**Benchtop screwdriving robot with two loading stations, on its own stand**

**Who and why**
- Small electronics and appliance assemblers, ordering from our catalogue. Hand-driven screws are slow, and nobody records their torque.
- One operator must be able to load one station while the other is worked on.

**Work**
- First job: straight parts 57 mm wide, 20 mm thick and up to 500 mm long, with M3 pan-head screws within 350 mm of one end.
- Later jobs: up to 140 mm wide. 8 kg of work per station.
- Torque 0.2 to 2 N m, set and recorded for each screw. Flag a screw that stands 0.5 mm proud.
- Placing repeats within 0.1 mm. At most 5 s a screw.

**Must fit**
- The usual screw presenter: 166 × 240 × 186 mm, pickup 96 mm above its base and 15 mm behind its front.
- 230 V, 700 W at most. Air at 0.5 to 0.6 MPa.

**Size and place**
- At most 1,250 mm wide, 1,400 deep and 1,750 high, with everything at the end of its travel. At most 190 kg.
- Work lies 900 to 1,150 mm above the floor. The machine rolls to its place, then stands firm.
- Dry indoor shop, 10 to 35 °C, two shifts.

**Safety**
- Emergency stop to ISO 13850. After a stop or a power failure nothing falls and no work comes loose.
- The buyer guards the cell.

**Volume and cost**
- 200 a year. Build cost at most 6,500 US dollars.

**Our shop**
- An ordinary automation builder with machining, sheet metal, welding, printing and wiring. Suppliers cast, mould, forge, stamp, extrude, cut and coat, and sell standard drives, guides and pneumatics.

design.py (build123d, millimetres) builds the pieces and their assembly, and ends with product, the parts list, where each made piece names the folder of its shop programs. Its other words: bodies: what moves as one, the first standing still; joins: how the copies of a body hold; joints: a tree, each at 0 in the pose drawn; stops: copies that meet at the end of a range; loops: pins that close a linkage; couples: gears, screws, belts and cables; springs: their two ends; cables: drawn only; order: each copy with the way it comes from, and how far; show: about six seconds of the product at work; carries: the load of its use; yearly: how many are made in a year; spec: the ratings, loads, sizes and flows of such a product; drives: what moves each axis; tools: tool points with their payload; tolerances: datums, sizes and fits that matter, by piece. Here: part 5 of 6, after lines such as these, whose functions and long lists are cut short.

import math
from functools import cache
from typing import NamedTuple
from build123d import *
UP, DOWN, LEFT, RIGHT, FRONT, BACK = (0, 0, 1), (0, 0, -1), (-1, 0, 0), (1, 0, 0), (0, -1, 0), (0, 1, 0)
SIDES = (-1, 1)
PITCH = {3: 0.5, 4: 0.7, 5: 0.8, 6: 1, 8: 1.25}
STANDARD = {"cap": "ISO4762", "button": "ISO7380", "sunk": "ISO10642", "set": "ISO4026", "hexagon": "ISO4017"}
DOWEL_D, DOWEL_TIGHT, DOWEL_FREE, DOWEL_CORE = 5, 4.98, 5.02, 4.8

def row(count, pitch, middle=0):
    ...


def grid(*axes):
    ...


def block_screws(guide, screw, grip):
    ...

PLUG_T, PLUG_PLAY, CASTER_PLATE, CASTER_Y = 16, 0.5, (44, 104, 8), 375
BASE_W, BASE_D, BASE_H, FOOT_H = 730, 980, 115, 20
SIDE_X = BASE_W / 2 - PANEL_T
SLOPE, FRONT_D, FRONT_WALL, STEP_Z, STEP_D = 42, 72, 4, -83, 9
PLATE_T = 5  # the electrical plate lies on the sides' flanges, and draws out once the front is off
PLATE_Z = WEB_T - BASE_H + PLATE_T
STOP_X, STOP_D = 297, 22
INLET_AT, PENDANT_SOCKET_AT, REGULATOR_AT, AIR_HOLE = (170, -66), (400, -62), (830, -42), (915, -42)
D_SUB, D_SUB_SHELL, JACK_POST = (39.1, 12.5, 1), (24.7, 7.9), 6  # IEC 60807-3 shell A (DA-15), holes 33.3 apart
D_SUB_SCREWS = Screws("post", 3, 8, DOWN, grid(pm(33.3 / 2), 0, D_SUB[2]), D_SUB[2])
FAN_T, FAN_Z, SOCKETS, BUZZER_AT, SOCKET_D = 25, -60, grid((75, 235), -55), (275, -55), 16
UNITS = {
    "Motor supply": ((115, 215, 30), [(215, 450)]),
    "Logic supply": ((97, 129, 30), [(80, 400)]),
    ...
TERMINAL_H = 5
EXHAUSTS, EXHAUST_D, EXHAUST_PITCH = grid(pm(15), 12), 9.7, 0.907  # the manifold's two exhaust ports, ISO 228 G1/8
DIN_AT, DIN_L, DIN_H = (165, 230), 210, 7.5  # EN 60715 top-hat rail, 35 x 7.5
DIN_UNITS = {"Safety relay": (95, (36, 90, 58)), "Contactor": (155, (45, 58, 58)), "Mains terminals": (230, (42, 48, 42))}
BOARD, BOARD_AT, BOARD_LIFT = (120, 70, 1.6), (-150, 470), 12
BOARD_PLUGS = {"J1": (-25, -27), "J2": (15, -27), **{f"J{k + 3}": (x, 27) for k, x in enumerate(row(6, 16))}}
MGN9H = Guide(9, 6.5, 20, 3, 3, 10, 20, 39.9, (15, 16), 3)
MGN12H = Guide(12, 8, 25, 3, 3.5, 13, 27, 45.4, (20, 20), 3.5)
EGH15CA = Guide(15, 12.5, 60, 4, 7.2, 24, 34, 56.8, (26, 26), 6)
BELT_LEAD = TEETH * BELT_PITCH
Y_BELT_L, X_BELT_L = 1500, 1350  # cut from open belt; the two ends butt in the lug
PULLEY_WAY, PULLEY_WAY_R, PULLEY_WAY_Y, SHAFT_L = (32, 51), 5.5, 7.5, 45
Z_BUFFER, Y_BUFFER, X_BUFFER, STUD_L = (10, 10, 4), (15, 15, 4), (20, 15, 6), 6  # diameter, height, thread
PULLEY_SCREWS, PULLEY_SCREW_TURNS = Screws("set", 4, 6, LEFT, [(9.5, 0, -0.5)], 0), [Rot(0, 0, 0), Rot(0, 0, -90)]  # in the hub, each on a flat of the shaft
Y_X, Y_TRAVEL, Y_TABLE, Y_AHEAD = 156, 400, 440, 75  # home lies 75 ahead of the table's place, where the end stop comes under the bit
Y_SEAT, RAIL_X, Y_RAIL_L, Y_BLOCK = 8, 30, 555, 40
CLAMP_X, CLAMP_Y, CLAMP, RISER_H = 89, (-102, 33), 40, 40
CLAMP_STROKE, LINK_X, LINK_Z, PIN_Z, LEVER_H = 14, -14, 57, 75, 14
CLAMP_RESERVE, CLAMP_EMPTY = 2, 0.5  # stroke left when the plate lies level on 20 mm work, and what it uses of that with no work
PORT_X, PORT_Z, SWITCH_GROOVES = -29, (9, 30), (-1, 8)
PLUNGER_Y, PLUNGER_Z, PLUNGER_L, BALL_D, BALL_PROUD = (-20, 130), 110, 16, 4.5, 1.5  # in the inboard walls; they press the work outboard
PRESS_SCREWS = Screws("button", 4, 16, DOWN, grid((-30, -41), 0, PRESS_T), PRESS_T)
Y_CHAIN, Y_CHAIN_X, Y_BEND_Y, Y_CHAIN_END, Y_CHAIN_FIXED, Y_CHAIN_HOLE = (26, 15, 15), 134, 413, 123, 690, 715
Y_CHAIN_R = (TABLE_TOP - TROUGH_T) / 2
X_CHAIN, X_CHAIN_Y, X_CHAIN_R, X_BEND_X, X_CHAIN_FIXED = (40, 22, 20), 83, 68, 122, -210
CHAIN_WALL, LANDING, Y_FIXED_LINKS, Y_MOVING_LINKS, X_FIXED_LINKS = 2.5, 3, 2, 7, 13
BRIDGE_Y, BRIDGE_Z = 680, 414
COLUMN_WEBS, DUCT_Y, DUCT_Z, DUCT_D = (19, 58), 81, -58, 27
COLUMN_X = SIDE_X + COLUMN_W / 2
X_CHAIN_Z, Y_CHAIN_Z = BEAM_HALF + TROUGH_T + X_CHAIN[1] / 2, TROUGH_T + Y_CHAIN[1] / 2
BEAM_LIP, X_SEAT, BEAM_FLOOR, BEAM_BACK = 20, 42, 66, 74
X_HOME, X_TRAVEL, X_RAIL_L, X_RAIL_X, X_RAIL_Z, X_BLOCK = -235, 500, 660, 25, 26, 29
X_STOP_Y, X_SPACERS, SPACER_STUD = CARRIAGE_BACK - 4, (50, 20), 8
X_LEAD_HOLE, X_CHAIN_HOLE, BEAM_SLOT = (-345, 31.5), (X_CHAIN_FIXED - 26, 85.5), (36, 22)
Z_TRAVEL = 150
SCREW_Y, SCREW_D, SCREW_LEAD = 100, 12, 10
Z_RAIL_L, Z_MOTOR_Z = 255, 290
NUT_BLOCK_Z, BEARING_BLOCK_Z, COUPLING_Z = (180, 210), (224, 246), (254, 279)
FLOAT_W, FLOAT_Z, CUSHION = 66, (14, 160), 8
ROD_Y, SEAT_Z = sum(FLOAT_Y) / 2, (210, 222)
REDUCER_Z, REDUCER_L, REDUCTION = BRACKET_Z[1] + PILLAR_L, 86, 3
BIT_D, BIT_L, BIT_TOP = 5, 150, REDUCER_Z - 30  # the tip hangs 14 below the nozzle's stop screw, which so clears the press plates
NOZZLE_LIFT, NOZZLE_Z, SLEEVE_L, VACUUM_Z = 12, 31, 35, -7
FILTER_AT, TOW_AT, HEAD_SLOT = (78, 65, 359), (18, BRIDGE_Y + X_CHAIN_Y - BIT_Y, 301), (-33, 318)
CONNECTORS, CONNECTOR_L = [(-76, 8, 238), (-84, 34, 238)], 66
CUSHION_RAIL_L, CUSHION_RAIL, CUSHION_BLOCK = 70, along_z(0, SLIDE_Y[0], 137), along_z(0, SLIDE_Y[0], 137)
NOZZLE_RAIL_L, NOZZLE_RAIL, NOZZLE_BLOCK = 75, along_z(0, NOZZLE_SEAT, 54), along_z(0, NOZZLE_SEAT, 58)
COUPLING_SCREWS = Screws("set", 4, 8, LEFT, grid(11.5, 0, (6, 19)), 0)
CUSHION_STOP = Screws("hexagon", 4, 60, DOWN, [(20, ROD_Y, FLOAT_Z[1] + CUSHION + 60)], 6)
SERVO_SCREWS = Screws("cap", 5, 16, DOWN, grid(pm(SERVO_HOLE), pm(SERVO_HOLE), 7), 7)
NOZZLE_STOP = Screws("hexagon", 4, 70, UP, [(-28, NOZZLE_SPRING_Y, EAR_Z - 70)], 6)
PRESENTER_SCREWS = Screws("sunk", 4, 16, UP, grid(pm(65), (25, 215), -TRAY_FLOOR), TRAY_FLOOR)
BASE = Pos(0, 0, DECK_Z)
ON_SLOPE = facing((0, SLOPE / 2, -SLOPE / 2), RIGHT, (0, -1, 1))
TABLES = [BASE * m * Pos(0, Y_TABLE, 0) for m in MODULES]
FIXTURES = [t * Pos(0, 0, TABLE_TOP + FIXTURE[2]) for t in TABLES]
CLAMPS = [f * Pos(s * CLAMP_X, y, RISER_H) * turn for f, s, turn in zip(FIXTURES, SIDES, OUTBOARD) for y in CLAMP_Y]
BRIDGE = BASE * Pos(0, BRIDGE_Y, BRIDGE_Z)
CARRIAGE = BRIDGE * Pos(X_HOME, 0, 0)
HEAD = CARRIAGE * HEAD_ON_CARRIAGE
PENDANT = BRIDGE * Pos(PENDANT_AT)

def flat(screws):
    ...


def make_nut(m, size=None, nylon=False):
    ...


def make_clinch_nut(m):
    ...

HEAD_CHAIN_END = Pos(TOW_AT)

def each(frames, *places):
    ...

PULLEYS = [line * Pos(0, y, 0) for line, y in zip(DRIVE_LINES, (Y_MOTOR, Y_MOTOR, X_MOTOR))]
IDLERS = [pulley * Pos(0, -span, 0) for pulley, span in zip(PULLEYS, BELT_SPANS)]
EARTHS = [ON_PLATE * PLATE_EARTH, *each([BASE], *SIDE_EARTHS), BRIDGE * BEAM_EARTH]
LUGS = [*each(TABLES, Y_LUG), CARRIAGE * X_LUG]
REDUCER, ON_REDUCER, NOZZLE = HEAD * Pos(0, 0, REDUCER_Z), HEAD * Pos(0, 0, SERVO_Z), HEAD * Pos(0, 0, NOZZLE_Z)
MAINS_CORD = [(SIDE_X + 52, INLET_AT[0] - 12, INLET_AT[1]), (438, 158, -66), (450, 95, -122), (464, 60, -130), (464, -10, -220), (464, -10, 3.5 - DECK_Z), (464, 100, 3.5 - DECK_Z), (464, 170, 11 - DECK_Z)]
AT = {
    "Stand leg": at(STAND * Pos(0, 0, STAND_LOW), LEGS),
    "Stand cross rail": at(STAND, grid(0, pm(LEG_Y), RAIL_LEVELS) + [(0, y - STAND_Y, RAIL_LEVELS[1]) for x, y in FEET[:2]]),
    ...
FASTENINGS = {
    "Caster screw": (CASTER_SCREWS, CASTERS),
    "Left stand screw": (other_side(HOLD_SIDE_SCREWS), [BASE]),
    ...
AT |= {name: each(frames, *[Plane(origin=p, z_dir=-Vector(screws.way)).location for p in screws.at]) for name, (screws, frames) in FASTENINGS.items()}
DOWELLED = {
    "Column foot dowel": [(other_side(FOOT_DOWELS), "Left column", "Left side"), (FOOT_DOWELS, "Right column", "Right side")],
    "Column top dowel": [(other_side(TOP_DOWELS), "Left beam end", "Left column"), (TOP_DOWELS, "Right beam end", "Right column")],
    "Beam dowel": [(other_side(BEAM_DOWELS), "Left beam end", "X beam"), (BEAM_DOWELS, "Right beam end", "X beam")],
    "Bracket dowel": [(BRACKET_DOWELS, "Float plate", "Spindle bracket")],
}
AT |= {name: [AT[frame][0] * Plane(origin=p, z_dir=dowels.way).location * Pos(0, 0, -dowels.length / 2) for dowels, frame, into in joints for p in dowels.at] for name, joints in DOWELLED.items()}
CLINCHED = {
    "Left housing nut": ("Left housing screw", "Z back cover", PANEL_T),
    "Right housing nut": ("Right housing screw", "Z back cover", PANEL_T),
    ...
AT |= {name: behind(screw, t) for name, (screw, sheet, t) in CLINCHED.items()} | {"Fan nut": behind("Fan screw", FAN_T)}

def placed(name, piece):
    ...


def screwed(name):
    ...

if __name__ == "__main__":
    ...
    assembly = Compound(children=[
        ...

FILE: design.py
        *screwed("Screen arm screw"),  # Screen arm screw
        *screwed("Hanger screw"),  # Hanger screw
        *placed("Left housing nut", make_clinch_nut(3)),  # Left housing nut
        *placed("Right housing nut", make_clinch_nut(3)),  # Right housing nut
        *placed("Tow bracket nut", make_clinch_nut(4)),  # Tow bracket nut
        *placed("Filter bracket nut", make_clinch_nut(3)),  # Filter bracket nut
        *placed("Left screen nut", make_clinch_nut(3)),  # Left screen nut
        *placed("Right screen nut", make_clinch_nut(3)),  # Right screen nut
        *placed("Screen foot nut", make_clinch_nut(4)),  # Screen foot nut
        *placed("Screen back nut", make_clinch_nut(4)),  # Screen back nut
        *placed("Fan nut", make_nut(4, nylon=True)),  # Fan nut
    ])


def every(*names):
    return [f"{name}-{n + 1}" for name in names for n in range(len(AT[name]))]


def share(k, parts, *names):
    """The k-th of so many equal shares of each piece's copies."""
    return [copy for name in names for copy in every(name)[k * len(AT[name]) // parts:(k + 1) * len(AT[name]) // parts]]


def point(frame, *p):
    return [round(v, 3) for v in (frame * Pos(*p)).position]


# ======== Pieces
PLATE, PROFILE, SHEET, FRAME = "aluminium 6061-T6", "aluminium 6063-T6", "steel DC01", "mild steel S235"
SILVER, WHITE, BLACK, KEYS, LCD = "anodised aluminium", "#dcdce6 paint", "black plastic", "#3f78c8 plastic", "#9fe0f5 plastic"
MADE = {
    (FRAME, WHITE): ["Stand leg", "Stand cross rail", "Stand side rail", "Stand top", "Left stand bracket", "Right stand bracket", "Leg plug", "Caster plate", "X tow bracket", "Screen arm"],
    (PROFILE, SILVER): ["Base front", "Left side", "Right side", "Y bed", "Y cover", "Left column", "Right column", "X beam", "X cover", "Y chain trough", "X chain trough"],
    (PLATE, SILVER): ["Deck", "Deck rib", "Motor plate", "Y pulley bracket", "X pulley bracket", "Buffer block", "Y belt lug", "X belt lug", "Y end plate", "Y saddle", "Y table", "Fixture wall", "Fixture ledge", "End stop",
                      "Left press plate", "Right press plate", "Left beam end", "Right beam end", "X carriage", "Z foot plate", "Z motor plate", "Z bearing block", "Z nut block",
                      "Z slide", "Spring seat", "Float plate", "Spindle bracket", "Pillar", "Nozzle arm", "Stop lug", "Presenter shelf", "Presenter tray", "Tray stop"],
    (PLATE, "dark grey anodised aluminium"): ["Z bed"],
    ("aluminium 5052-H32", SILVER): ["Front cap", "X back cover"],
    (SHEET, WHITE): ["Rear panel", "Z housing", "Z housing lid", "Z back cover", "Filter bracket", "Screen box", "Screen back", "Pendant hanger"],
    (SHEET, "zinc steel"): ["Belt grip", "Sensor flag", "X sensor flag", "Y tow plate", "Z bearing cap"],
    ("galvanised steel DX51D", "galvanised steel"): ["Floor panel"],
    ("aluminium 5052-H32", "aluminium"): ["Electrical plate"],
    ("stainless steel 303", "stainless steel"): ["Idler pin", "Bit holder", "Vacuum sleeve", "Nozzle tip", "Presenter post"],
    ("phosphor bronze", "bronze"): ["Bit bush"],
    ("spring steel", "steel"): ["Cushion spring", "Nozzle spring"],
    ("phenolic laminate", "#a4501e plastic"): ["Fixture plate"],
    ("acetal (POM)", "#ded2b8 plastic"): ["Clamp riser"],
    ("PA12", "light grey plastic"): ["X motor hood"],
    ("FR4", "green plastic"): ["Interface board"],
}


def thread(male, d, pitch, start, end):
    return {"male": male, "d": d, "pitch": pitch, "from": list(start), "to": list(end)}


def tapped(m, points, top, bottom):
    return [thread(False, m, PITCH[m], (x, y, top), (x, y, bottom)) for x, y in points]


def on_axis(male, d, pitch, start, end):
    return [thread(male, d, pitch, (0, 0, start), (0, 0, end))]


def spacer_threads(m, length, stud_l, depth):
    return on_axis(True, m, PITCH[m], 0, -stud_l) + on_axis(False, m, PITCH[m], length, length - depth)


def unit(bought, *parts):
    """The pieces of one bought unit, each as (name, finish, grams) and its threads, if it has any."""
    return {name: {"bought": bought, "finish": finish, "grams": grams, **({"threads": threads[0]} if threads else {})} for name, finish, grams, *threads in parts}


def linear_guide(axis, model, guide, length, grams_a_mm, block_grams):
    holes = tapped(guide.m, flat(block_screws(guide, 0, 0)), guide.height, guide.height - guide.depth)
    parts = unit(f"linear guide {model}, rail {length} mm", (f"{axis} rail", "steel", round(grams_a_mm * length)), (f"{axis} block", "steel", block_grams, holes))
    return {name: {**part, "material": "bearing steel 100Cr6"} for name, part in parts.items()}


def exhaust_threads():
    face = UNITS["Valve manifold"][0][0] / 2
    return [thread(False, EXHAUST_D, EXHAUST_PITCH, (face, *port), (face - STUD_L - 2, *port)) for port in EXHAUSTS]


BOUGHT = {
    **unit("swivel castor 75 mm, 100 kg", ("Caster top", "zinc steel", 170), ("Caster fork", "zinc steel", 230), ("Caster wheel", "#d8d2bc plastic", 110)),
    **unit("levelling foot M16 x 120", ("Levelling pad", "black rubber", 150), ("Levelling stem", "zinc steel", 230, on_axis(True, 16, 2, 46, 150))),
    **unit("rubber foot 40 x 20 with M8 steel stud", ("Rubber foot", "black rubber", 45, on_axis(True, 8, 1.25, 0, 10))),
    **unit("power supply 230 V to 48 V 350 W", ("Motor supply", "aluminium", 760)),
    **unit("power supply 230 V to 24 V 100 W", ("Logic supply", "aluminium", 340)),
    **unit("four-axis motion controller 24 V 8 W", ("Controller", "dark grey paint", 650)),
    **unit("microstepping driver 80 V 5.6 A", ("Stepper driver", "black paint", 280)),
    **unit("AC servo drive 230 V for a 400 W motor, 8.4 A peak", ("Servo drive", "dark grey plastic", 900)),
    **unit("valve manifold with two 5/3 closed-centre valves and one 3/2 valve, solenoids 24 V 2.5 W", ("Valve manifold", "aluminium", 480, exhaust_threads())),
    **unit("exhaust throttle with sintered silencer G1/8", ("Exhaust throttle", "brass", 15, on_axis(True, EXHAUST_D, EXHAUST_PITCH, 0, -STUD_L))),
    **unit("vacuum ejector with vacuum switch", ("Ejector", BLACK, 90)),
    **unit("DIN rail 35 x 7.5, 210 long", ("DIN rail", "zinc steel", 70)),
    **unit("safety relay 24 V, two channels, with instant and 0.5 s delayed contacts, in a DIN 43880 case", ("Safety relay", "yellow plastic", 190)),
    **unit("contactor 12 A with mirror contact, coil 24 V", ("Contactor", "grey plastic", 220)),
    **unit("terminal blocks L, N and PE, 2.5 mm2", ("Mains terminals", "grey plastic", 80)),
    **unit("earth ring terminal M4", ("Earth lug", "brass", 2)),
    **unit("serrated lock washer DIN 6798 A 4.3", ("Earth washer", "zinc steel", 0.2)),
    **unit("fan 80 mm 24 V 2 W", ("Fan", BLACK, 55), ("Fan wheel", BLACK, 25)),
    **unit("locking circular connector GX16 with plug", ("Round socket", "chrome", 24, on_axis(True, 16, 1, 0, -12))),
    **unit("panel buzzer 16 mm 24 V", ("Buzzer", BLACK, 12, on_axis(True, 16, 1, 0, -30))),
    **unit("panel nut M16 x 1", ("Socket nut", "chrome", 3, on_axis(False, 16, 1, 0, 3))),
    **unit("panel nut M19 x 1", ("Button nut", "chrome", 3, on_axis(False, 19, 1, 0, 3))),
    **unit("mains inlet IEC C14 with switch, 6.3 A fuse and filter", ("Mains inlet", BLACK, 95)),
    **unit("mains cord plug IEC C13", ("Mains plug", BLACK, 30)),
    **unit("earthed mains plug 10 A", ("Wall plug", BLACK, 40)),
    **unit("D-sub socket DA-15", ("Pendant socket", "zinc steel", 10)),
    **unit("D-sub jack post M3", ("Socket screw", "zinc steel", 1, spacer_threads(D_SUB_SCREWS.m, JACK_POST, D_SUB_SCREWS.length, 5))),
    **unit("D-sub plug DA-15", ("Pendant plug", BLACK, 25)),
    **unit("ferrite sleeve on a cable", ("Ferrite", BLACK, 25)),
    **unit("air filter regulator G1/4 with gauge", ("Regulator", "dark grey paint", 230), ("Gauge", BLACK, 60)),
    **unit("keypad with display 24 V", ("Keypad", BLACK, 130), ("Keypad keys", KEYS, 8), ("Keypad display", LCD, 4)),
    **unit("illuminated push button 19 mm 24 V", ("Lit button", "stainless steel", 20, on_axis(True, 19, 1, 0, -20)), ("Lit button cap", "#f0404a plastic", 2)),
    **unit("emergency stop button 22 mm", ("Stop barrel", "#e0a030 plastic", 20, on_axis(True, 22, 1, 0, -16)), ("Stop mushroom", "#c8323c plastic", 14)),
    **unit("switch block with two break contacts and fixing nut", ("Stop contacts", BLACK, 35, on_axis(False, 22, 1, 0, -14))),
    **unit("push-button box with green mushroom switch", ("Start box", BLACK, 55), ("Start lid", "#e2e2ea plastic", 90), ("Start mushroom", "#1f8a78 plastic", 14)),
    **unit(f"stepper motor NEMA 23, 2.0 N m, 4 A, long shaft 8 x {SHAFT_L} with two flats", ("Stepper", "black paint", 800), ("Stepper rotor", "steel", 300)),
    **unit("stepper motor NEMA 23, 1.2 N m, 3 A, with power-off brake 24 V", ("Brake stepper", "black paint", 900), ("Brake stepper rotor", "steel", 250)),
    **unit("timing pulley HTD 5M, 16 teeth, bore 8", ("Pulley", "aluminium", 26, [thread(False, 4, 0.7, *[point(turn, r, 0, PULLEY_SCREWS.at[0][2]) for r in (11, 4)]) for turn in PULLEY_SCREW_TURNS])),
    **unit("idler pulley HTD 5M, 16 teeth, bored 16 at both ends", ("Idler", "aluminium", 12)),
    **{name: {"bought": f"open toothed belt HTD 5M-15, steel cords, cut to {length}", "material": "TPU", "finish": "black rubber", "grams": round(0.06 * length)} for name, length in (("Belt", Y_BELT_L), ("X belt", X_BELT_L))},
    **unit(f"nylon cable bush, grommet for a {DUCT_D} mm hole", ("Duct grommet", BLACK, 2)),
    **unit("oval nylon grommet for a 22 x 36 slot", ("Beam grommet", BLACK, 1)),
    **{name: {"bought": f"nylon cable tie 3.6 x {length}", "material": "PA6", "finish": "#e2e2ea plastic", "grams": 1} for name, length in (("Lower cable tie", 150), ("Upper cable tie", 200))},
    **unit("nylon cable bush, grommet for a 12 mm hole", ("Lead grommet", BLACK, 1)),
    **unit("oval nylon grommet for a 12 x 30 slot", ("Slot grommet", BLACK, 1)),
    **unit("cable gland M12 x 1.5", ("Screen gland", BLACK, 5, on_axis(True, 12, 1.5, 0, -8))),
    **unit("gland lock nut M12 x 1.5", ("Gland nut", BLACK, 2, on_axis(False, 12, 1.5, 0, 6))),
    **unit("slotted optical sensor 24 V", ("Slot sensor", BLACK, 4)),
    **unit("rubber buffer 10 x 10 with M4 steel stud", ("Buffer", "black rubber", 3, on_axis(True, 4, 0.7, 0, -STUD_L))),
    **unit("polyurethane rubber buffer 15 x 15, 80 Shore A, with M4 steel stud", ("Y buffer", "black rubber", 6, on_axis(True, 4, 0.7, 0, -STUD_L))),
    **unit("polyurethane rubber buffer 20 x 15, 80 Shore A, with M6 steel stud", ("X buffer", "black rubber", 12, on_axis(True, 6, 1, 0, -STUD_L))),
    **unit(f"steel hexagon spacer M6 x {X_SPACERS[0]}", ("Left buffer spacer", "zinc steel", 34, spacer_threads(6, X_SPACERS[0], SPACER_STUD, 10))),
    **unit(f"steel hexagon spacer M6 x {X_SPACERS[1]}", ("Right buffer spacer", "zinc steel", 14, spacer_threads(6, X_SPACERS[1], SPACER_STUD, 10))),
    **linear_guide("Y", "MGN12H", MGN12H, Y_RAIL_L, 0.65, 54),
    **linear_guide("X", "EGH15CA", EGH15CA, X_RAIL_L, 1.25, 150),
    **linear_guide("Z", "MGN12H", MGN12H, Z_RAIL_L, 0.65, 54),
    **linear_guide("Cushion", "MGN12H", MGN12H, CUSHION_RAIL_L, 0.65, 54),
    **linear_guide("Nozzle", "MGN9H", MGN9H, NOZZLE_RAIL_L, 0.38, 26),
    **unit("energy chain 10 x 20", ("Y chain fixed end", BLACK, 12), ("Y chain bend", BLACK, 16), ("Y chain moving end", BLACK, 30)),
    **unit("energy chain 17 x 35", ("X chain fixed end", BLACK, 110), ("X chain bend", BLACK, 75), ("X chain moving end", BLACK, 14)),
    **unit("pneumatic lever clamp cylinder, bore 25, stroke 16, with position sensor", ("Clamp cylinder", "aluminium", 170), ("Clamp switch", BLACK, 2), ("Clamp piston", "steel", 40), ("Clamp link", "steel", 20),
           ("Clamp lever", "steel", 50, tapped(4, flat(PRESS_SCREWS), PIN_Z + LEVER_H / 2, PIN_Z + LEVER_H / 2 - 9))),
    **unit(f"spring plunger M8 x {PLUNGER_L} with ball, stroke {BALL_PROUD}, at least 15 N", ("Side plunger", "steel", 5, on_axis(True, 8, 1.25, 0, -PLUNGER_L))),
    **unit("angular-contact ball bearing 708A, 8 x 22 x 7", ("Thrust inner ring", "steel", 4), ("Thrust outer ring", "steel", 8)),
    **unit("ball screw 12 x 10 with flange nut, ends machined", ("Ball screw", "steel", 205, on_axis(True, 8, 1, BEARING_BLOCK_Z[1] - 1, COUPLING_Z[0])), ("Ball nut", "steel", 130)),
    **unit("bearing lock nut M8 x 1 with locking set screw", ("Thrust nut", "blackened steel", 6, on_axis(False, 8, 1, 0, 6.5))),
    **unit("flexible coupling 25 x 25, bores 8", ("Coupling", "aluminium", 28, [thread(False, 4, 0.7, (12.5, 0, z), (4, 0, z)) for x, y, z in COUPLING_SCREWS.at])),
    **unit("in-line vacuum filter for 4 mm tube", ("Vacuum filter", "#e2e2ea plastic", 14, on_axis(True, 10, 1, 0, -12))),
    **unit("planetary reducer, size 60, 3 to 1", ("Reducer flange", "aluminium", 150), ("Reducer ring gear", "dark grey paint", 290), ("Reducer sun", "steel", 110, [thread(False, 3, 0.5, (-10.5, 0.5, 71), (-10.5, 10, 71))]), ("Reducer carrier", "steel", 240),
           ("Reducer adapter", "aluminium", 190, tapped(5, flat(SERVO_SCREWS), REDUCER_L, REDUCER_L - 12))),
    **unit("AC servo motor 60 mm, 400 W, 1.27 N m, with encoder and flying leads", ("Servo", "black paint", 950), ("Servo rotor", "steel", 350), ("Servo power lead", BLACK, 40), ("Servo encoder lead", BLACK, 35)),
    **unit(f"screwdriver bit PH1, {BIT_D} x {BIT_L}, hardened", ("Bit", "steel", 22)),
    **unit("push-in fitting M5 for 4 mm tube", ("Vacuum fitting", "chrome", 5, on_axis(True, 5, 0.8, 0, -3.5))),
    **unit("automatic screw presenter with counter 24 V 10 W", ("Presenter", WHITE, 3900, tapped(4, flat(PRESENTER_SCREWS), 0, 9)), ("Presenter cheek", "black paint", 280),
           ("Presenter lid", "#8a8078 plastic", 40), ("Escapement", "stainless steel", 250), ("Screw sensor", "#1c3f8c plastic", 3), ("Counter", "#24479c plastic", 5), ("Counter display", "#e02828 plastic", 2)),
    **unit("touchscreen 7 inch 24 V 8 W with its mounting clips", ("Touchscreen", "#26262e plastic", 480), ("Touchscreen glass", "#3c64e0 plastic", 40), ("Touchscreen clip", "zinc steel", 8)),
    **unit("teach pendant 24 V 3 W with magnetic back", ("Pendant", "#1a1d28 plastic", 520), ("Pendant keys", KEYS, 20), ("Pendant display", LCD, 25)),
    **{name: {"bought": size} for name, size in {
        "Fan nut": "ISO10511 M4", "Levelling nut": "ISO4035 M16", "Board standoff": "STANDOFF M3x12", "Idler inner ring": "BEARING 688", "Idler outer ring": "BEARING 688",
        "Foot inner ring": "BEARING 688", "Foot outer ring": "BEARING 688", "Pulley inner ring": "BEARING 688", "Pulley outer ring": "BEARING 688",
        "Bed dowel": "ISO2338 5x12", "Carriage dowel": "ISO2338 5x20", "Guide nut": "ISO4032 M4",
        "Filter nut": "ISO4035 M10x1", "Sleeve nut": "ISO4035 M12x1", "Lock nut": "ISO4032 M4", "Pillar nut": "ISO7040 M5", "Fixture washer": "ISO7089 M6"}.items()},
    **{name: {"bought": f"CLINCH M{FASTENINGS[screw][0].m}"} for name, (screw, sheet, t) in CLINCHED.items()},
    **{name: {"bought": f"{STANDARD[s.kind]} M{s.m}x{s.length}"} for name, (s, frames) in FASTENINGS.items() if s.kind in STANDARD},
    **{name: {"bought": f"ISO2338 {DOWEL_D}x{joints[0][0].length}"} for name, joints in DOWELLED.items()},
}
PIECES = {name: {"folder": name.lower().replace(" ", "_"), "material": material, "finish": finish} for (material, finish), names in MADE.items() for name in names} | BOUGHT
PIECES["Spring seat"]["threads"] = tapped(4, flat(CUSHION_STOP), *SEAT_Z)
PIECES["Leg plug"]["threads"] = on_axis(False, 16, 2, 0, PLUG_T)
PIECES["Stop lug"]["threads"] = tapped(4, flat(NOZZLE_STOP), FLOAT_Z[0], FLOAT_Z[0] - 6)

# ======== Bodies, joints and drives
# Casters, the fan's wheel, buttons and the presenter's works move as sold, and have no joints here
HANDS, BELT_AXES = ("left", "right"), ("Y1", "Y2", "X")
BODIES = {"frame": ["Stand leg-1"]}
for k, hand in enumerate(HANDS):
    BODIES[f"{hand} table"] = (
        share(k, 2, "Y block", "Y saddle", "Saddle screw", "Y table", "Table screw", "Y belt lug", "Y lug screw", "Fixture plate", "Fixture washer", "Fixture screw", "Fixture wall", "Wall screw", "Fixture ledge",
              "Ledge screw", "End stop", "End stop screw", "Side plunger", "Clamp riser", "Clamp cylinder", "Clamp switch", "Cylinder screw", "Y tow plate", "Tow screw", "Y chain moving end")
        + share(k, 3, "Belt grip", "Grip screw", "Moving end screw") + share(k, 4, "Sensor flag") + share(k, 5, "Flag screw"))
    BODIES[f"{hand} pistons"] = share(k, 2, "Clamp piston")
    BODIES[f"{hand} links"] = share(k, 2, "Clamp link")
    BODIES[f"{hand} levers"] = share(k, 2, "Clamp lever", "Press plate screw") + every(f"{hand.title()} press plate")
BODIES |= {
    "carriage": every("X block", "X carriage", "Carriage screw", "Carriage dowel", "X belt lug", "X lug screw", "X sensor flag", "X chain moving end", "X tow bracket", "Tow bracket screw", "Z bed", "Z bed screw",
                      "Z foot plate", "Z foot screw", "Foot outer ring", "Z motor plate", "Z top screw", "Z motor screw", "Brake stepper", "Z rail", "Z rail screw", "Z bearing block", "Bearing block screw",
                      "Thrust outer ring", "Z bearing cap", "Bearing cap screw", "Z housing", "Z housing lid", "Left housing screw", "Right housing screw", "Z back cover", "Z back screw",
                      "Filter bracket", "Filter screw", "Vacuum filter", "Filter nut", "Left housing nut", "Right housing nut", "Tow bracket nut", "Filter bracket nut", "Slot grommet", "Buffer")
    + share(2, 3, "Belt grip", "Grip screw", "Moving end screw") + share(2, 5, "Flag screw") + share(3, 5, "Slot sensor", "Sensor screw"),
    "Z screw": every("Ball screw", "Thrust inner ring", "Thrust nut", "Foot inner ring", "Coupling", "Coupling screw", "Brake stepper rotor"),
    "slide": every("Z block", "Z slide", "Slide screw", "Z nut block", "Nut block screw", "Ball nut", "Nut flange screw", "Cushion rail", "Cushion rail screw", "Spring seat", "Seat screw",
                   "Cushion stop screw", "Cushion spring") + ["Lock nut-1", "Sensor flag-3"] + share(3, 5, "Flag screw") + share(4, 5, "Slot sensor", "Sensor screw"),
    "driver": every("Cushion block", "Float plate", "Float screw", "Cushion guide screw", "Guide nut", "Spindle bracket", "Bracket screw", "Pillar", "Pillar screw", "Pillar nut", "Reducer flange", "Reducer ring gear",
                    "Reducer adapter", "Servo", "Servo screw", "Servo power lead", "Servo encoder lead", "Nozzle rail", "Nozzle rail screw", "Stop lug", "Stop lug screw", "Nozzle stop screw", "Nozzle spring",
                    "Bracket dowel", "Lower cable tie", "Upper cable tie")
    + ["Lock nut-2", "Sensor flag-4"] + share(4, 5, "Flag screw"),
    "servo rotor": every("Servo rotor", "Reducer sun", "Hub screw"),
    "bit": every("Reducer carrier", "Bit holder", "Holder screw", "Bit"),
    "nozzle": every("Nozzle block", "Nozzle arm", "Nozzle arm screw", "Vacuum sleeve", "Sleeve nut", "Bit bush", "Nozzle tip", "Vacuum fitting"),
    "pendant": every("Pendant", "Pendant keys", "Pendant display"),
}
CHAIN_BENDS, BELT_LUGS = every("Y chain bend", "X chain bend"), every("Y belt lug", "X belt lug")
for k, axis in enumerate(BELT_AXES):
    BODIES[f"{axis} rotor"] = share(k, 3, "Stepper rotor", "Pulley", "Pulley screw", "Pulley inner ring")
    BODIES[f"{axis} idler"] = share(k, 3, "Idler", "Idler outer ring")
    BODIES[f"{axis} chain"] = [CHAIN_BENDS[k]]


def joint(name, kind, on, moves, frame, axis, span=None, **more):
    return {"name": name, "type": kind, "on": on, "moves": moves, "at": point(frame, 0, 0, 0), "axis": list(axis), **({"range": list(span)} if span else {}), **more}


JOINTS = [
    joint("X", "slide", "frame", "carriage", CARRIAGE * Pos(0, X_SEAT, 0), RIGHT, (0, X_TRAVEL)),
    joint("Z", "slide", "carriage", "slide", AT["Ball nut"][0], DOWN, (0, Z_TRAVEL)),
    joint("Z screw", "hinge", "carriage", "Z screw", AT["Thrust nut"][0], UP),
    joint("cushion", "slide", "slide", "driver", AT["Cushion block"][0], UP, (0, CUSHION)),
    joint("spindle", "hinge", "driver", "bit", REDUCER, DOWN),
    joint("servo rotor", "hinge", "driver", "servo rotor", ON_REDUCER, DOWN),
    joint("nozzle", "slide", "driver", "nozzle", AT["Nozzle block"][0], UP, (0, NOZZLE_LIFT)),
    joint("pendant", "slide", "frame", "pendant", PENDANT, FRONT, (0, 20), loose=True),  # on magnets; it is in the hand for teaching, and on its hanger during work
]
COUPLES = [
    {"follows": "Z screw", "drive": "Z", "ratio": 360 / SCREW_LEAD, "between": ["Ball screw-1", "Ball nut-1"], "unit": True},
    {"follows": "servo rotor", "drive": "spindle", "ratio": REDUCTION, "between": ["Reducer sun-1", "Reducer carrier-1"], "unit": True},
]
DRIVES = [
    {"joint": "Z", "by": ["Brake stepper-1", "Brake stepper rotor-1"], "rated": 280, "peak": 670, "speed": 200, "brake": True},  # 0.5 N m running, 1.2 N m holding
    {"joint": "spindle", "by": ["Servo-1", "Servo rotor-1"], "rated": 3.6, "peak": 10, "speed": 6000},  # 1.27 N m at 3,000 rpm
]
LOOPS = []
IN_TROUGHS = each(AT["Y chain bend"], Pos(-20, 0, -Y_CHAIN_R - 5)) + each(AT["X chain bend"], Pos(-30, 0, -X_CHAIN_R - 8))
Y_RANGE = (-Y_AHEAD, Y_TRAVEL - Y_AHEAD)
# The controller ramps X and Y at 3 m/s2: a loaded table of 17.3 kg then takes 52 N, and 15 N more for friction and its chain.
for k, (axis, way, shaft, span, belt) in enumerate(zip(BELT_AXES, (BACK, BACK, RIGHT), (UP, UP, FRONT), (Y_RANGE, Y_RANGE, (0, X_TRAVEL)), every("Belt", "X belt"))):
    JOINTS += [
        joint(f"{axis} rotor", "hinge", "frame", f"{axis} rotor", PULLEYS[k], shaft),
        joint(f"{axis} idler", "hinge", "frame", f"{axis} idler", IDLERS[k], shaft),
        joint(f"{axis} chain", "slide", "frame", f"{axis} chain", IN_TROUGHS[k], way, [end / 2 for end in span], lifts_off=True),  # it only lies in its trough
    ]
    COUPLES += [
        {"follows": f"{axis} rotor", "drive": axis, "ratio": 360 / BELT_LEAD, "between": [f"Pulley-{k + 1}", BELT_LUGS[k]], "belt": belt},
        {"follows": f"{axis} idler", "drive": f"{axis} rotor", "between": [f"Idler-{k + 1}", f"Pulley-{k + 1}"], "belt": belt},
        {"follows": f"{axis} chain", "drive": axis, "ratio": 0.5, "cable": True},  # its own links, not a cable, push and pull the bend at half speed
    ]
    DRIVES.append({"joint": axis, "by": share(k, 3, "Stepper", "Stepper rotor"), "rated": 85, "peak": 150, "speed": 800})  # 1.1 N m at 600 rpm, 2 N m holding
for k, (hand, s) in enumerate(zip(HANDS, SIDES)):
    table, clamp = f"{hand} table", CLAMPS[2 * k]
    JOINTS += [
        joint(BELT_AXES[k], "slide", "frame", table, TABLES[k] * Pos(0, 0, Y_SEAT), BACK, Y_RANGE),
        joint(f"{hand} clamp", "slide", table, f"{hand} pistons", clamp * Pos(0, 0, CLAMP), DOWN, (-CLAMP_EMPTY, CLAMP_STROKE)),
        joint(f"{hand} levers", "hinge", f"{hand} pistons", f"{hand} levers", clamp * Pos(0, 0, PIN_Z), (0, s, 0)),
        joint(f"{hand} links", "hinge", table, f"{hand} links", clamp * Pos(LINK_X, 0, LINK_Z), (0, s, 0)),
    ]
    LOOPS.append({"between": [f"{hand} levers", f"{hand} links"], "at": point(clamp, LINK_X, 0, PIN_Z), "axis": list(BACK)})
    DRIVES.append({"joint": f"{hand} clamp", "by": share(2 * k, 4, "Clamp cylinder", "Clamp piston"), "rated": 410, "peak": 490, "speed": 40})

# ======== Joins
JOINS = [
    *[[f"Stand cross rail-{2 * end + level + 1}", f"Stand leg-{2 * side + end + 1}", "weld"] for end, level, side in grid((0, 1), (0, 1), (0, 1))],  # MIG
    *[[f"Stand side rail-{2 * side + level + 1}", f"Stand leg-{2 * side + end + 1}", "weld"] for end, level, side in grid((0, 1), (0, 1), (0, 1))],
    *[[f"Stand cross rail-{n}", f"Stand side rail-{m}", "weld"] for n, m in grid((5, 6), (2, 4))],
    *[["Stand top-1", rail, "weld"] for rail in ("Stand cross rail-2", "Stand cross rail-4", "Stand side rail-2", "Stand side rail-4")],  # stitched
    *[[f"Leg plug-{n}", f"Stand leg-{n}", "weld"] for n in (1, 2, 3, 4)],
    *[[f"Caster plate-{n}", f"Stand side rail-{m}", "weld"] for n, m in ((1, 1), (2, 3), (3, 1), (4, 3))],
    *[[foot, "Stand top-1", "rests"] for foot in every("Rubber foot")],
    *[[nut, f"{sheet}-1", "press"] for name, (screw, sheet, t) in CLINCHED.items() for nut in every(name)],
    *[[standoff, "Electrical plate-1", "press"] for standoff in every("Board standoff")],
    *[[copy, "DIN rail-1", "snap"] for copy in every(*DIN_UNITS)],
    *[[dowel, "Deck-1", "press"] for dowel in every("Bed dowel")],
    *[[dowel, "X carriage-1", "press"] for dowel in every("Carriage dowel")],
    *[[dowel, f"{into}-1", "press"] for name, joints in DOWELLED.items() for k, (dowels, frame, into) in enumerate(joints) for dowel in share(k, len(joints), name)],
    *[[ring, bracket, "press"] for ring, bracket in zip(every("Pulley outer ring"), every("Y pulley bracket", "X pulley bracket"))],
    *[[ring, rotor, "glue"] for ring, rotor in zip(every("Pulley inner ring"), every("Stepper rotor"))],  # retaining compound
    *[[tie, lead, "tie"] for tie in every("Lower cable tie", "Upper cable tie") for lead in every("Servo power lead", "Servo encoder lead")],
    *[[ring, f"Idler-{k + 1}", "press"] for k in range(3) for ring in share(k, 3, "Idler outer ring")],
    *[[grommet, bed, "press"] for grommet, bed in zip(every("Lead grommet", "Duct grommet", "Beam grommet"), every("Y bed", "X beam", "Left side", "X beam"))],  # they snap in; barbs left out
    ["Slot grommet-1", "Z back cover-1", "press"],  # it snaps in; barbs left out
    ["Foot outer ring-1", "Z foot plate-1", "press"],
    ["Reducer sun-1", "Servo rotor-1", "clamp"],
    ["Mains plug-1", "Mains inlet-1", "press"],  # plugged by hand, held by its contacts
    ["Z housing lid-1", "Z housing-1", "weld"],  # TIG
    ["Bit bush-1", "Vacuum sleeve-1", "press"],
    ["Nozzle tip-1", "Vacuum sleeve-1", "press"],
]


# ======== Order of assembly
# Set screws, and the screws of the carriage, head and tables, go in with medium thread-locker.
def put(copies, way=UP, travel=150):
    return {"put": every(copies) if isinstance(copies, str) else copies, "from": [round(v, 4) for v in way], "travel": travel}


def drive(copies, lift=2):
    """Screws go in along their own axis."""
    copies = every(copies) if isinstance(copies, str) else copies
    name, _, n = copies[0].rpartition("-")
    return put(copies, AT[name][int(n) - 1].z_axis.direction, FASTENINGS[name][0].length + lift)


def group(name, steps, way=UP, travel=150):
    return [{"group": name, "steps": [{"put": steps[0]["put"]}, *steps[1:]]}, put([f"@{name}"], way, travel)]


def with_nuts(sheet):
    return [put(sheet), *[put(name, AT[name][0].z_axis.direction, 5) for name, (screw, into, t) in CLINCHED.items() if into == sheet]]


def opposite(way):
    return tuple(-v for v in way)


def belt_drive(k, out, idler_screw):
    """Motor, idler and belt of a belt axis."""
    own = lambda *names: share(k, 3, *names)
    bearing = lambda n: share(2 * k + n, 6, "Idler inner ring", "Idler outer ring")
    bracket = [put([every("Y pulley bracket", "X pulley bracket")[k]]), put(own("Pulley inner ring", "Pulley outer ring"), opposite(out), 40)]
    return [
        *group(f"{BELT_AXES[k]} motor", [
            put(own("Stepper", "Stepper rotor")), put(own("Motor plate"), out, 50), drive(own("Motor screw")), put(own("Pulley"), out, 40), *[drive([screw]) for screw in own("Pulley screw")],
            *group(f"{BELT_AXES[k]} pulley bearing", bracket, out, 50), drive(every("Y pulley bracket screw", "X pulley bracket screw")[2 * k:2 * k + 2])], opposite(out), 80),
        drive(own("Tension screw")),
        *group(f"{BELT_AXES[k]} idler", [put(own("Idler")), put(bearing(0), opposite(out), 20), put(bearing(1), out, 20), put(own("Idler pin"), opposite(out), 30)], out, 60),
        drive(idler_screw), {"put": [every("Belt", "X belt")[k]], "in_place": "threaded"},  # end first, between the flanges of both wheels
    ]


def grip_belt(k):
    """The grip is screwed down on the belt's ends; then the motor is drawn back in its slots to 80 N a strand."""
    return [put(share(k, 3, "Belt grip"), LUGS[k].z_axis.direction, 50), drive(share(k, 3, "Grip screw"), 35)]


def pinned(name, k):
    """The dowels of one joint go into their tight holes."""
    return put(share(k, len(DOWELLED[name]), name), opposite(DOWELLED[name][k][0].way), 20)


def home_sensor(k, out):
    return [put(share(k, 3, "Lead grommet"), out, 50), put(share(k, 5, "Slot sensor"), out, 50), drive(share(k, 5, "Sensor screw"))]


def earthed(k):
    way = EARTHS[k].z_axis.direction
    return [*[put(share(k, len(EARTHS), name), way, 10) for name in ("Earth washer", "Earth lug")], drive(share(k, len(EARTHS), "Earth screw"))]

def y_module(k):
    own = lambda *names: share(k, 2, *names)
    end_plate = lambda n, way: [put(share(2 * k + n, 4, "Y end plate"), way, 40), drive(share(2 * k + n, 4, "Y end screw"))]
    return [
        put(own("Y bed")), drive(own("Y bed screw")), put(own("Y rail")), drive(own("Y rail screw")), put(own("Y block")[1::2], FRONT, 225), put(own("Y block")[::2], FRONT, 145),
        *belt_drive(k, UP, own("Y idler screw")), *home_sensor(k, UP),
        *group(f"{HANDS[k]} saddle", [put(own("Y saddle")), put(own("Y belt lug"), FRONT, 30), drive(own("Y lug screw")), put(share(k, 4, "Sensor flag"), FRONT, 30), drive(share(k, 5, "Flag screw"))]),
        drive(own("Saddle screw")), *grip_belt(k), put(own("Buffer block")), drive(own("Buffer block screw")), put(own("Y buffer")[:2], FRONT, 10), put(own("Y buffer")[2:], BACK, 10),
        *end_plate(0, FRONT), *end_plate(1, BACK),
        put(own("Y cover")), drive(share(2 * k, 4, "Y cover screw")), drive(share(2 * k + 1, 4, "Y cover screw")), put(own("Y table")), drive(own("Table screw")),
    ]


def fixture(k):
    own = lambda *names: share(k, 2, *names)
    wall = lambda n, way: group(f"wall {n + 1}", [put(share(n, 4, "Fixture wall")), put(share(n, 4, "Fixture ledge"), way, 20), drive(share(n, 4, "Ledge screw"))])
    clamp = lambda n: put(share(n, 4, "Clamp cylinder", "Clamp piston", "Clamp link", "Clamp lever") + own("Clamp switch") * (n % 2))
    return [
        put(own("Y chain trough")), drive(share(k, 3, "Trough screw")), put(own("Y chain fixed end")), drive(share(k, 3, "Fixed end screw")),
        *group(f"{HANDS[k]} fixture", [
            put(own("Fixture plate")), *wall(2 * k, RIGHT), *wall(2 * k + 1, LEFT), drive(own("Wall screw")), put(own("End stop")), drive(own("End stop screw")),
            put(own("Side plunger"), (RIGHT, LEFT)[k], 30),
            put(own("Y tow plate"), DOWN, 30), drive(own("Tow screw")), put(own("Y chain moving end")), drive(share(k, 3, "Moving end screw"))]),
        put(own("Fixture washer")), drive(own("Fixture screw")), put(own("Y chain bend")), put(own("Clamp riser")), clamp(2 * k), clamp(2 * k + 1), drive(own("Cylinder screw")),
        put(f"{HANDS[k].title()} press plate"), drive(own("Press plate screw")),
    ]


def beam_end(k, way):
    hand = HANDS[k].title()
    steps = [put(f"{hand} beam end"), put(f"{hand} buffer spacer", opposite(way), 15), put(share(k, 2, "X buffer"), opposite(way), 15)]
    return [*group(f"{HANDS[k]} end of the beam", steps, way), drive(f"{hand} beam screw")]


OFF_SLOPE = tuple(ON_SLOPE.z_axis.direction)
STAND_STEPS = [
    {"put": every("Stand leg")}, put("Leg plug", DOWN, 30), put(share(0, 2, "Stand side rail"), LEFT), put(share(1, 2, "Stand side rail"), RIGHT),
    put(share(0, 3, "Stand cross rail"), FRONT), put(share(1, 3, "Stand cross rail"), BACK), put(share(2, 3, "Stand cross rail")), put("Stand top"), put("Caster plate", DOWN, 30),
    *[put(share(k, 4, "Caster top", "Caster fork", "Caster wheel"), DOWN, 30) for k in range(4)], drive("Caster screw"),
    put("Levelling nut", DOWN, 30), *[put(share(k, 4, "Levelling stem", "Levelling pad"), DOWN, 40) for k in range(4)],
]
FRONT_STEPS = [
    put("Base front"), put(every("Keypad", "Keypad keys", "Keypad display"), OFF_SLOPE, 40), drive("Keypad screw"),
    *[put(share(k, 3, "Lit button", "Lit button cap"), OFF_SLOPE, 50) for k in range(3)], put("Button nut", opposite(OFF_SLOPE), 80),
    put(every("Stop barrel", "Stop mushroom"), OFF_SLOPE, 40), put("Stop contacts", opposite(OFF_SLOPE), 80),
]
BASE_STEPS = [
    put("Floor panel"), put("Left side"), put("Right side"), drive("Floor screw"), put("Rubber foot", DOWN, 20),
    *group("electrics", [
        put("Electrical plate"), put("Board standoff", DOWN, 20), put("Interface board"), drive("Board screw"), put(every(*UNITS)), drive("Unit screw", 80),
        put("Exhaust throttle", RIGHT, 10), put("DIN rail"), drive("DIN screw"), put(every(*DIN_UNITS)), *earthed(0)], FRONT, 800),
    drive("Plate screw"), *earthed(1), *earthed(2), put("Duct grommet", RIGHT, 30),
    *group("front", FRONT_STEPS, FRONT), put(["Front cap-1"], LEFT), drive("Left cap screw"), put(["Front cap-2"], RIGHT), drive("Right cap screw"),
    put("Mains inlet", RIGHT), drive("Inlet screw"), put("Pendant socket", RIGHT), drive("Socket screw"),
]
DECK_STEPS = [put("Deck"), put("Deck rib", DOWN), drive("Rib screw"), put("Bed dowel"), put("Presenter post"), drive("Post screw"), *y_module(0), *y_module(1)]
REAR_STEPS = [put("Rear panel"), put(every("Fan", "Fan wheel"), FRONT), put("Fan nut", FRONT), drive("Fan screw"), put(every("Round socket", "Buzzer"), BACK), put("Socket nut", FRONT)]
PRESENTER_STEPS = [
    put("Presenter shelf"), drive("Shelf screw"), put("Tray stop"), drive("Tray stop screw"),
    *group("presenter", [put("Presenter tray"), put(every("Presenter", "Presenter cheek", "Presenter lid", "Escapement", "Screw sensor", "Counter", "Counter display")), drive("Presenter screw")]),
    drive("Tray screw"),
]
BRIDGE_STEPS = [
    put("X beam"), put("X rail", FRONT), drive("X rail screw"), *belt_drive(2, FRONT, "X idler screw"),
    put("X belt lug", FRONT), *grip_belt(2), *earthed(3), put("Beam grommet", UP, 20), pinned("Beam dowel", 0), pinned("Beam dowel", 1),
    put(share(1, 2, "X block"), LEFT, 200), put(share(0, 2, "X block"), LEFT, 150), *home_sensor(2, FRONT),
    *group("carriage", [put("X carriage"), put("X sensor flag", LEFT, 30), drive(share(2, 5, "Flag screw"))], FRONT),
    drive("Carriage screw"), drive("X lug screw"), put("Carriage dowel", FRONT), *beam_end(0, LEFT), *beam_end(1, RIGHT),
    put("X cover", FRONT), drive("X cover screw"), put("X back cover", BACK), drive("X back screw"), put("X motor hood", BACK), drive("Hood screw"),
]
Z_STEPS = [
    put("Z bed"), put("Z rail", FRONT), drive("Z rail screw"), put(every("Z block")[::2]), put(every("Z block")[1::2]),
    *group("ball screw", [
        put(every("Ball screw", "Ball nut")), put("Z nut block"), drive("Nut flange screw"),
        *group("thrust bearings", [put("Z bearing block"), put(["Buffer-2"], DOWN, 20), *[put(share(k, 2, "Thrust inner ring", "Thrust outer ring")) for k in (0, 1)], put("Z bearing cap"), drive("Bearing cap screw")]),
        put("Thrust nut"), put("Coupling"), drive(["Coupling screw-1"]),
        *group("Z motor", [put(every("Brake stepper", "Brake stepper rotor")), put("Z motor plate", DOWN), drive("Z motor screw")]), drive(["Coupling screw-2"])], UP, 300),
    drive("Bearing block screw"), drive("Z top screw"),
    *group("Z foot", [put("Z foot plate"), put(every("Foot inner ring", "Foot outer ring")), put(["Buffer-1"])], DOWN), drive("Z foot screw"),
    put(["Slot sensor-4"], FRONT), drive(share(3, 5, "Sensor screw")), *group("Z back", [*with_nuts("Z back cover"), put("Slot grommet", BACK, 10)], BACK), drive("Z back screw"),
    put("X tow bracket", BACK), drive("Tow bracket screw"), put("X chain moving end"), drive(share(2, 3, "Moving end screw")),
]
HEAD_STEPS = [
    *group("slide", [put("Z slide"), put(["Sensor flag-3"]), drive(share(3, 5, "Flag screw")), put("Cushion rail", FRONT), drive("Cushion rail screw"), put("Cushion block", DOWN)], FRONT),
    drive("Slide screw"), drive("Nut block screw"), put(["Slot sensor-5"], FRONT), drive(share(4, 5, "Sensor screw")),
    *group("float", [
        put("Float plate"), put(["Sensor flag-4"]), drive(share(4, 5, "Flag screw")), put("Nozzle rail", FRONT), drive("Nozzle rail screw"), put("Nozzle block", DOWN),
        *group("spindle bracket", [put("Spindle bracket"), pinned("Bracket dowel", 0)], FRONT), drive("Bracket screw")], FRONT),
    drive("Float screw"), put("Spring seat", FRONT), drive("Seat screw"), put("Guide nut", FRONT), put("Cushion spring", FRONT), drive("Cushion guide screw"),
    put(["Lock nut-1"], FRONT), drive("Cushion stop screw"), put("Pillar"),
    *group("reducer", [put(every("Reducer flange", "Reducer ring gear", "Reducer adapter", "Reducer sun", "Reducer carrier")), put("Bit holder", DOWN), drive(every("Holder screw")[:2])]),
    put(share(0, 2, "Pillar nut"), LEFT), put(share(1, 2, "Pillar nut"), RIGHT), drive("Pillar screw"), put(every("Servo", "Servo rotor", "Servo power lead", "Servo encoder lead")), drive("Servo screw"), drive("Hub screw", 40),
    {"put": every("Lower cable tie", "Upper cable tie"), "in_place": "tied"},
    *group("nozzle arm", [put("Nozzle arm"), put("Nozzle spring")], DOWN), drive("Nozzle arm screw"),
    put("Stop lug", DOWN), drive("Stop lug screw"), put(["Lock nut-2"], DOWN), drive("Nozzle stop screw"), put("Sleeve nut", FRONT), put("Bit", DOWN), drive(["Holder screw-3"]),
    *group("nozzle", [put("Vacuum sleeve"), put("Bit bush"), put("Nozzle tip", DOWN), put("Vacuum fitting", RIGHT)], DOWN, 70),
    *group("housing", [*with_nuts("Z housing"), put("Z housing lid"), put("Filter bracket", RIGHT), drive("Filter screw"), put("Vacuum filter", FRONT), put("Filter nut", BACK)], UP, 300),
    drive("Left housing screw"), drive("Right housing screw"),
]
ORDER = [
    *STAND_STEPS, *group("base", BASE_STEPS),
    put("Left stand bracket", LEFT), put("Right stand bracket", RIGHT), drive("Stand bracket screw"),  # to 3 N m, so that the tubes keep their shape; the side screws stay loose until the whole robot stands on its feet
    drive("Left stand screw"), drive("Right stand screw"), *group("deck", DECK_STEPS), drive("Deck screw"), *group("rear", REAR_STEPS, BACK), drive("Rear screw"),
    *fixture(0), *fixture(1), *PRESENTER_STEPS,
    pinned("Column foot dowel", 0), put("Left column", LEFT), drive("Left column screw"), pinned("Column foot dowel", 1), put("Right column", RIGHT), drive("Right column screw"),
    pinned("Column top dowel", 0), pinned("Column top dowel", 1), put("Pendant hanger", RIGHT, 60), drive("Hanger screw"),
    *group("bridge", [*BRIDGE_STEPS, *group("Z axis", Z_STEPS, FRONT), drive("Z bed screw"), *HEAD_STEPS]), drive("Column top screw"),
    put("X chain trough", BACK, 60), drive(share(2, 3, "Trough screw")), put("X chain fixed end", UP, 30), drive(share(2, 3, "Fixed end screw")), put("X chain bend"),
    put("Screen arm", RIGHT), drive("Screen arm screw"),
    *group("screen", [put("Screen box"), put(every("Touchscreen", "Touchscreen glass"), FRONT), put("Touchscreen clip", BACK),
                      *group("screen back", [*with_nuts("Screen back"), put("Screen gland", BACK), put("Gland nut", FRONT)], BACK),
                      drive("Left screen screw"), drive("Right screen screw"), drive("Screen foot screw")], FRONT),
    drive("Screen back screw"), put("Start box"), drive("Start box screw"), *[put(share(k, 2, "Start lid", "Start mushroom")) for k in (0, 1)],
    put(every("Regulator", "Gauge"), LEFT), drive("Regulator screw"), put("Mains plug", RIGHT), put("Pendant plug", RIGHT), drive("Plug screw"), put("Wall plug", RIGHT),
    put("Ferrite", RIGHT), put(BODIES["pendant"], UP, 400),
]


# ======== Cables and tubes
def lead(d, finish, *route):
    """A cable round the given corners. A name in the route changes the body, a place the frame; a fourth number is that corner's radius (0: it only sets the direction)."""
    body, frame, corners = "frame", BASE, []
    for item in route:
        if isinstance(item, str):
            body = item
        elif isinstance(item, Location):
            frame = item
        else:
            corners.append((body, Vector(point(frame, *item[:3])), item[3] if len(item) > 3 else 3.3 * d))
    runs = [b[1] - a[1] for a, b in zip(corners, corners[1:])]
    room = [run.length * (0.95 if k in (0, len(runs) - 1) else 0.5) for k, run in enumerate(runs)]
    ways = [run.normalized() for run in runs]
    through = [(*corners[0][:2], ways[0])]
    for k, (body, corner, radius) in enumerate(corners[1:-1]):
        back = min(radius * math.tan(math.radians(ways[k].get_angle(ways[k + 1])) / 2), room[k], room[k + 1])
        for spot, way in ((corner - ways[k] * back, ways[k]), (corner + ways[k + 1] * back, ways[k + 1])):
            if radius and (spot - through[-1][1]).length > 0.4:
                through.append((body, spot, way))
    through.append((*corners[-1][:2], ways[-1]))
    return {"d": d, "finish": finish, "through": [[body, [round(v, 2) for v in spot], [round(v, 3) for v in way]] for body, spot, way in through]}


POWER, SIGNAL, EARTH, AIR, CLEAR = "black rubber", "grey rubber", "green rubber", "blue plastic", "clear"
LOOM_Z, SWEEP, LOOP_R = -48, 300, 50


def terminal(name, x, end, k=0):
    """Up from a terminal on top of a unit to the level of the loom."""
    (w, d, h), places = UNITS[name]
    spot = (places[k][0] + x, places[k][1] + (end * (d / 2 - 8) if end in SIDES else end))
    return [(*spot, PLATE_Z + h + TERMINAL_H), (*spot, LOOM_Z)]


def drive_socket(x, end):
    (w, d, h), [(cx, cy)] = UNITS["Servo drive"]
    face = cy + end * (d / 2 + TERMINAL_H)
    return [(cx + x, face, PLATE_Z + 20), (cx + x, face + 25 * end, PLATE_Z + 20), (cx + x, face + 35 * end, LOOM_Z + 3)]


def din(name, x, end):
    centre, (w, d, h) = DIN_UNITS[name]
    spot = (centre + x * w / 3, DIN_AT[1] + end * (d / 2 - 5))
    return [(*spot, PLATE_Z + DIN_H + h - 10), (*spot, -16), (spot[0], DIN_AT[1] + end * 60, -16), (spot[0], DIN_AT[1] + end * 90, LOOM_Z)]


def board(plug):
    spot = (BOARD_AT[0] + BOARD_PLUGS[plug][0], BOARD_AT[1] + BOARD_PLUGS[plug][1])
    return [(*spot, PLATE_Z + BOARD_LIFT - PLATE_T + BOARD[2] + 7.7), (*spot, LOOM_Z)]


def behind_slope(x, y, depth):
    return [tuple(point(ON_SLOPE, x, y, -depth)), tuple(point(ON_SLOPE, x, y, -depth - 20)), (x, 125, LOOM_Z)]


def rear_socket(x, depth):
    return [(x, BASE_D - depth, SOCKETS[0][1]), (x, 900, SOCKETS[0][1]), (x, 850, LOOM_Z)]


def wire(d, finish, start, *rest):
    """From one terminal to another, over any further corners between them."""
    return lead(d, finish, *start, *rest[:-1], *rest[-1][::-1])


def up_the_column(i, j):
    """Place i, j of nine in the bundle that climbs the left column into the beam's duct."""
    x, y, z = 6.5 * j - COLUMN_X, BRIDGE_Y + DUCT_Y + 6.2 * i, DUCT_Z + 6.5 * j
    return [(-305, y, z), (x, y, z), BRIDGE, (x, X_CHAIN_HOLE[1] + 6.2 * i, -6.5 * j)]


def to_the_head(i, j):
    x, y = X_CHAIN_HOLE[0] - 3 + 6.5 * j, X_CHAIN_HOLE[1] + 6.2 * i
    low, r = X_CHAIN_Z - 5 * j, X_CHAIN_R + 5 * j
    return [*up_the_column(i, j), (x, y, -6.5 * j), (x, y, low), "X chain", (X_BEND_X + r, y, low, r), (X_BEND_X + r, y, low + 2 * r, r), (X_BEND_X - r, y, low + 2 * r, 0),
            "carriage", HEAD, (TOW_AT[0] + 50, *head_end(i, j))]


def head_end(i, j):
    return TOW_AT[1] + 1 + 6.2 * i, TOW_AT[2] + X_CHAIN[1] / 2 + 5 * j


def into_housing(i, j, z):
    return [*to_the_head(i, j), (HEAD_SLOT[0], *head_end(i, j)), (HEAD_SLOT[0], 160, z)]


def to_connector(i, k):
    """A free loop behind the head takes the Z stroke, with bends of 8 diameters."""
    (x, y, z), side = CONNECTORS[k], -66 - 7 * i
    return [*to_the_head(i, -1), (side, *head_end(i, -1), LOOP_R), (side, head_end(i, -1)[0], 152, LOOP_R), "driver", (x, y, z - 44, LOOP_R), (x, y, z)]


def earth_lug(k):
    return [EARTHS[k], (0, -45, 2.5), (0, -18, 2.5)]


def to_the_table(k, x):
    run, low, high = SIDES[k] * (Y_X + x), Y_CHAIN_Z, Y_CHAIN_Z + 2 * Y_CHAIN_R
    return [(run, Y_CHAIN_HOLE, LOOM_Z), (run, Y_CHAIN_HOLE, low),
            f"{BELT_AXES[k]} chain", (run, Y_BEND_Y - Y_CHAIN_R, low, Y_CHAIN_R), (run, Y_BEND_Y - Y_CHAIN_R, high, Y_CHAIN_R),
            f"{HANDS[k]} table", (run, Y_TABLE + 140, high), FIXTURES[k], (SIDES[k] * x, 165, 8)]


def clamp_air(k, n):
    z, port = RISER_H + PORT_Z[n], SIDES[k] * (CLAMP_X + PORT_X)
    return [
        lead(4, AIR, *terminal("Valve manifold", 22 * SIDES[k], 22 + 12 * n), *to_the_table(k, Y_CHAIN_X + 10 * n - 5), (port, 165, 8), (port, 80, z), (port, CLAMP_Y[1] + 12, z)),
        lead(4, AIR, f"{HANDS[k]} table", FIXTURES[k], (port, CLAMP_Y[1] - 12, z), (port, CLAMP_Y[0] + 12, z)),
    ]


def chain_runs():
    """The links that pass between a chain's straight runs and its bend, as strands."""
    strands = []
    w, h, pitch = Y_CHAIN
    high = Y_CHAIN_Z + 2 * Y_CHAIN_R
    for axis, hand, s in zip(BELT_AXES, HANDS, SIDES):
        for x in row(3, (w - h) / 2, s * (Y_X + Y_CHAIN_X)):
            strands.append(lead(h, BLACK, (x, Y_CHAIN_FIXED - Y_FIXED_LINKS * pitch, Y_CHAIN_Z), f"{axis} chain", (x, Y_BEND_Y + (LANDING - 1) * pitch, Y_CHAIN_Z)))
            strands.append(lead(h, BLACK, f"{axis} chain", (x, Y_BEND_Y, high), f"{hand} table", (x, Y_TABLE + Y_CHAIN_END - Y_MOVING_LINKS * pitch, high)))
    w, h, pitch = X_CHAIN
    low = X_CHAIN_Z
    for y in row(3, (w - h) / 2):
        strands.append(lead(h, BLACK, BRIDGE, (X_CHAIN_FIXED + X_FIXED_LINKS * pitch, X_CHAIN_Y + y, low), "X chain", (X_BEND_X - LANDING * pitch, X_CHAIN_Y + y, low)))
        strands.append(lead(h, BLACK, "X chain", BRIDGE, (X_BEND_X, X_CHAIN_Y + y, low + 2 * X_CHAIN_R), "carriage", HEAD * HEAD_CHAIN_END, (2 * pitch, y, h / 2)))
    return strands


# Supply rails
#   230 V, 3 A (700 W): inlet with switch, 6.3 A fuse and filter -> terminal blocks -> 24 V supply, and through the contactor -> 48 V supply and servo drive; 3 x 1 mm2.
#   48 V, 7.3 A: motor supply -> four drivers of 5.6 A peak, rated 80 V, as braking axes lift the rail; 2 x 1 mm2.
#   24 V, 4.5 A: logic supply -> controller (sensors, buttons, keypad, pendant, touchscreen, presenter, buzzer), interface board, safety relay and fan; about 2.5 A in use.
#   Earth: PE terminal -> the electrical plate, both sides and the X beam, each by a ring terminal on a serrated washer under its own screw; both supplies; the servo drive,
#   and by its lead the motor. The faces where deck, columns and beam ends meet these are masked from the anodising.
# Motors and brake
#   X (4 A) <- driver 1, Y1 (4 A) <- driver 2, Z (3 A) <- driver 3, Y2 (4 A) <- driver 4; 4 x 0.75 mm2. Step and direction come from the controller; the steppers have no encoders.
#   Z brake (24 V, 0.25 A) <- board J3. Valve coils (0.1 A each): left clamp shut and open <- J4, J5; vacuum <- J6; right clamp shut and open <- J7, J8.
#   Spindle servo (2.8 A, 8.4 A peak) and its encoder <- servo drive, by two chain-grade leads with in-line connectors.
# Inputs of the controller
#   Four home sensors, the cushion's height sensor, vacuum switch, screw ready (presenter's lead), servo result, two start buttons and three lit buttons.
#   Two clamp switches: a table runs in only when its clamp is shut.
# Stop
#   The stop button's two break contacts -> safety relay. Its instant contacts make the controller ramp the axes down (0.3 s) and take the 24 V off the interface board:
#   the Z brake falls in, and the clamp valves spring to their closed centre, so that each clamp stays where it is and keeps its work; a mains failure leaves them so too.
#   Its delayed contacts (0.5 s) cut the drives twice: by the drivers' enable and the servo's torque-off inputs, and by the contactor, which takes the mains off
#   the 48 V supply and the servo drive. The reset button starts the relay again, but only through the contactor's mirror contact, so a welded pole is found.
# The cables are tied to the plate and to the chains' end brackets, and have service loops for the drawer; ties and loops are left out, and the loom lies in one level
CABLES = [
    lead(7, POWER, *[(*p, 60) for p in MAINS_CORD]),
    wire(6, POWER, din("Mains terminals", 0, -1)[:2], (265, 175, -30), [(SIDE_X - 50, *INLET_AT), (285, *INLET_AT)]),
    lead(3, EARTH, *din("Mains terminals", 1, 1)[:2], (280, 255, -16), *earth_lug(0)),
    *[lead(3, EARTH, *din("Mains terminals", 1, 1), (s * 270, 360, LOOM_Z), (s * 270, 850, LOOM_Z), *earth_lug(k)) for s, k in zip(SIDES, (1, 2))],
    lead(3, EARTH, *din("Mains terminals", 1, 1), (-260, 365, LOOM_Z), (-280, 725, LOOM_Z), *up_the_column(0.5, 1)[:-1], (6.5 - COLUMN_X, 86, -32), *earth_lug(3)),
    wire(3, EARTH, din("Mains terminals", 1, 1), terminal("Motor supply", 30, -1)),
    wire(3, EARTH, din("Mains terminals", 1, 1), drive_socket(-30, -1)),
    wire(3, SIGNAL, din("Safety relay", -1, -1), terminal("Controller", 60, -1)),
    wire(5, POWER, din("Mains terminals", -1, -1)[:2], din("Contactor", 1, -1)[:2]),
    wire(5, POWER, din("Mains terminals", -1, 1), terminal("Logic supply", 30, -1)),
    wire(5, POWER, din("Contactor", 0, 1), terminal("Motor supply", 0, -1)),
    wire(5, POWER, din("Contactor", 1, 1), drive_socket(-40, -1)),
    wire(3, SIGNAL, behind_slope(STOP_X, 0, FRONT_WALL + 40), (120, 110, LOOM_Z), din("Safety relay", 0, -1)),
    wire(3, SIGNAL, din("Safety relay", 1, -1)[:2], din("Contactor", -1, -1)[:2]),
    wire(3, SIGNAL, din("Safety relay", 1, 1)[:2], din("Contactor", -1, 1)[:2]),  # mirror contact
    wire(3, SIGNAL, din("Safety relay", 1, 1), (150, 330, LOOM_Z), drive_socket(30, -1)),  # torque off
    *[wire(3, SIGNAL, din("Safety relay", 1, 1), terminal("Stepper driver", -8, -1, k)) for k in range(4)],  # enable
    wire(3, POWER, din("Safety relay", 0, 1), terminal("Logic supply", -30, 1)),
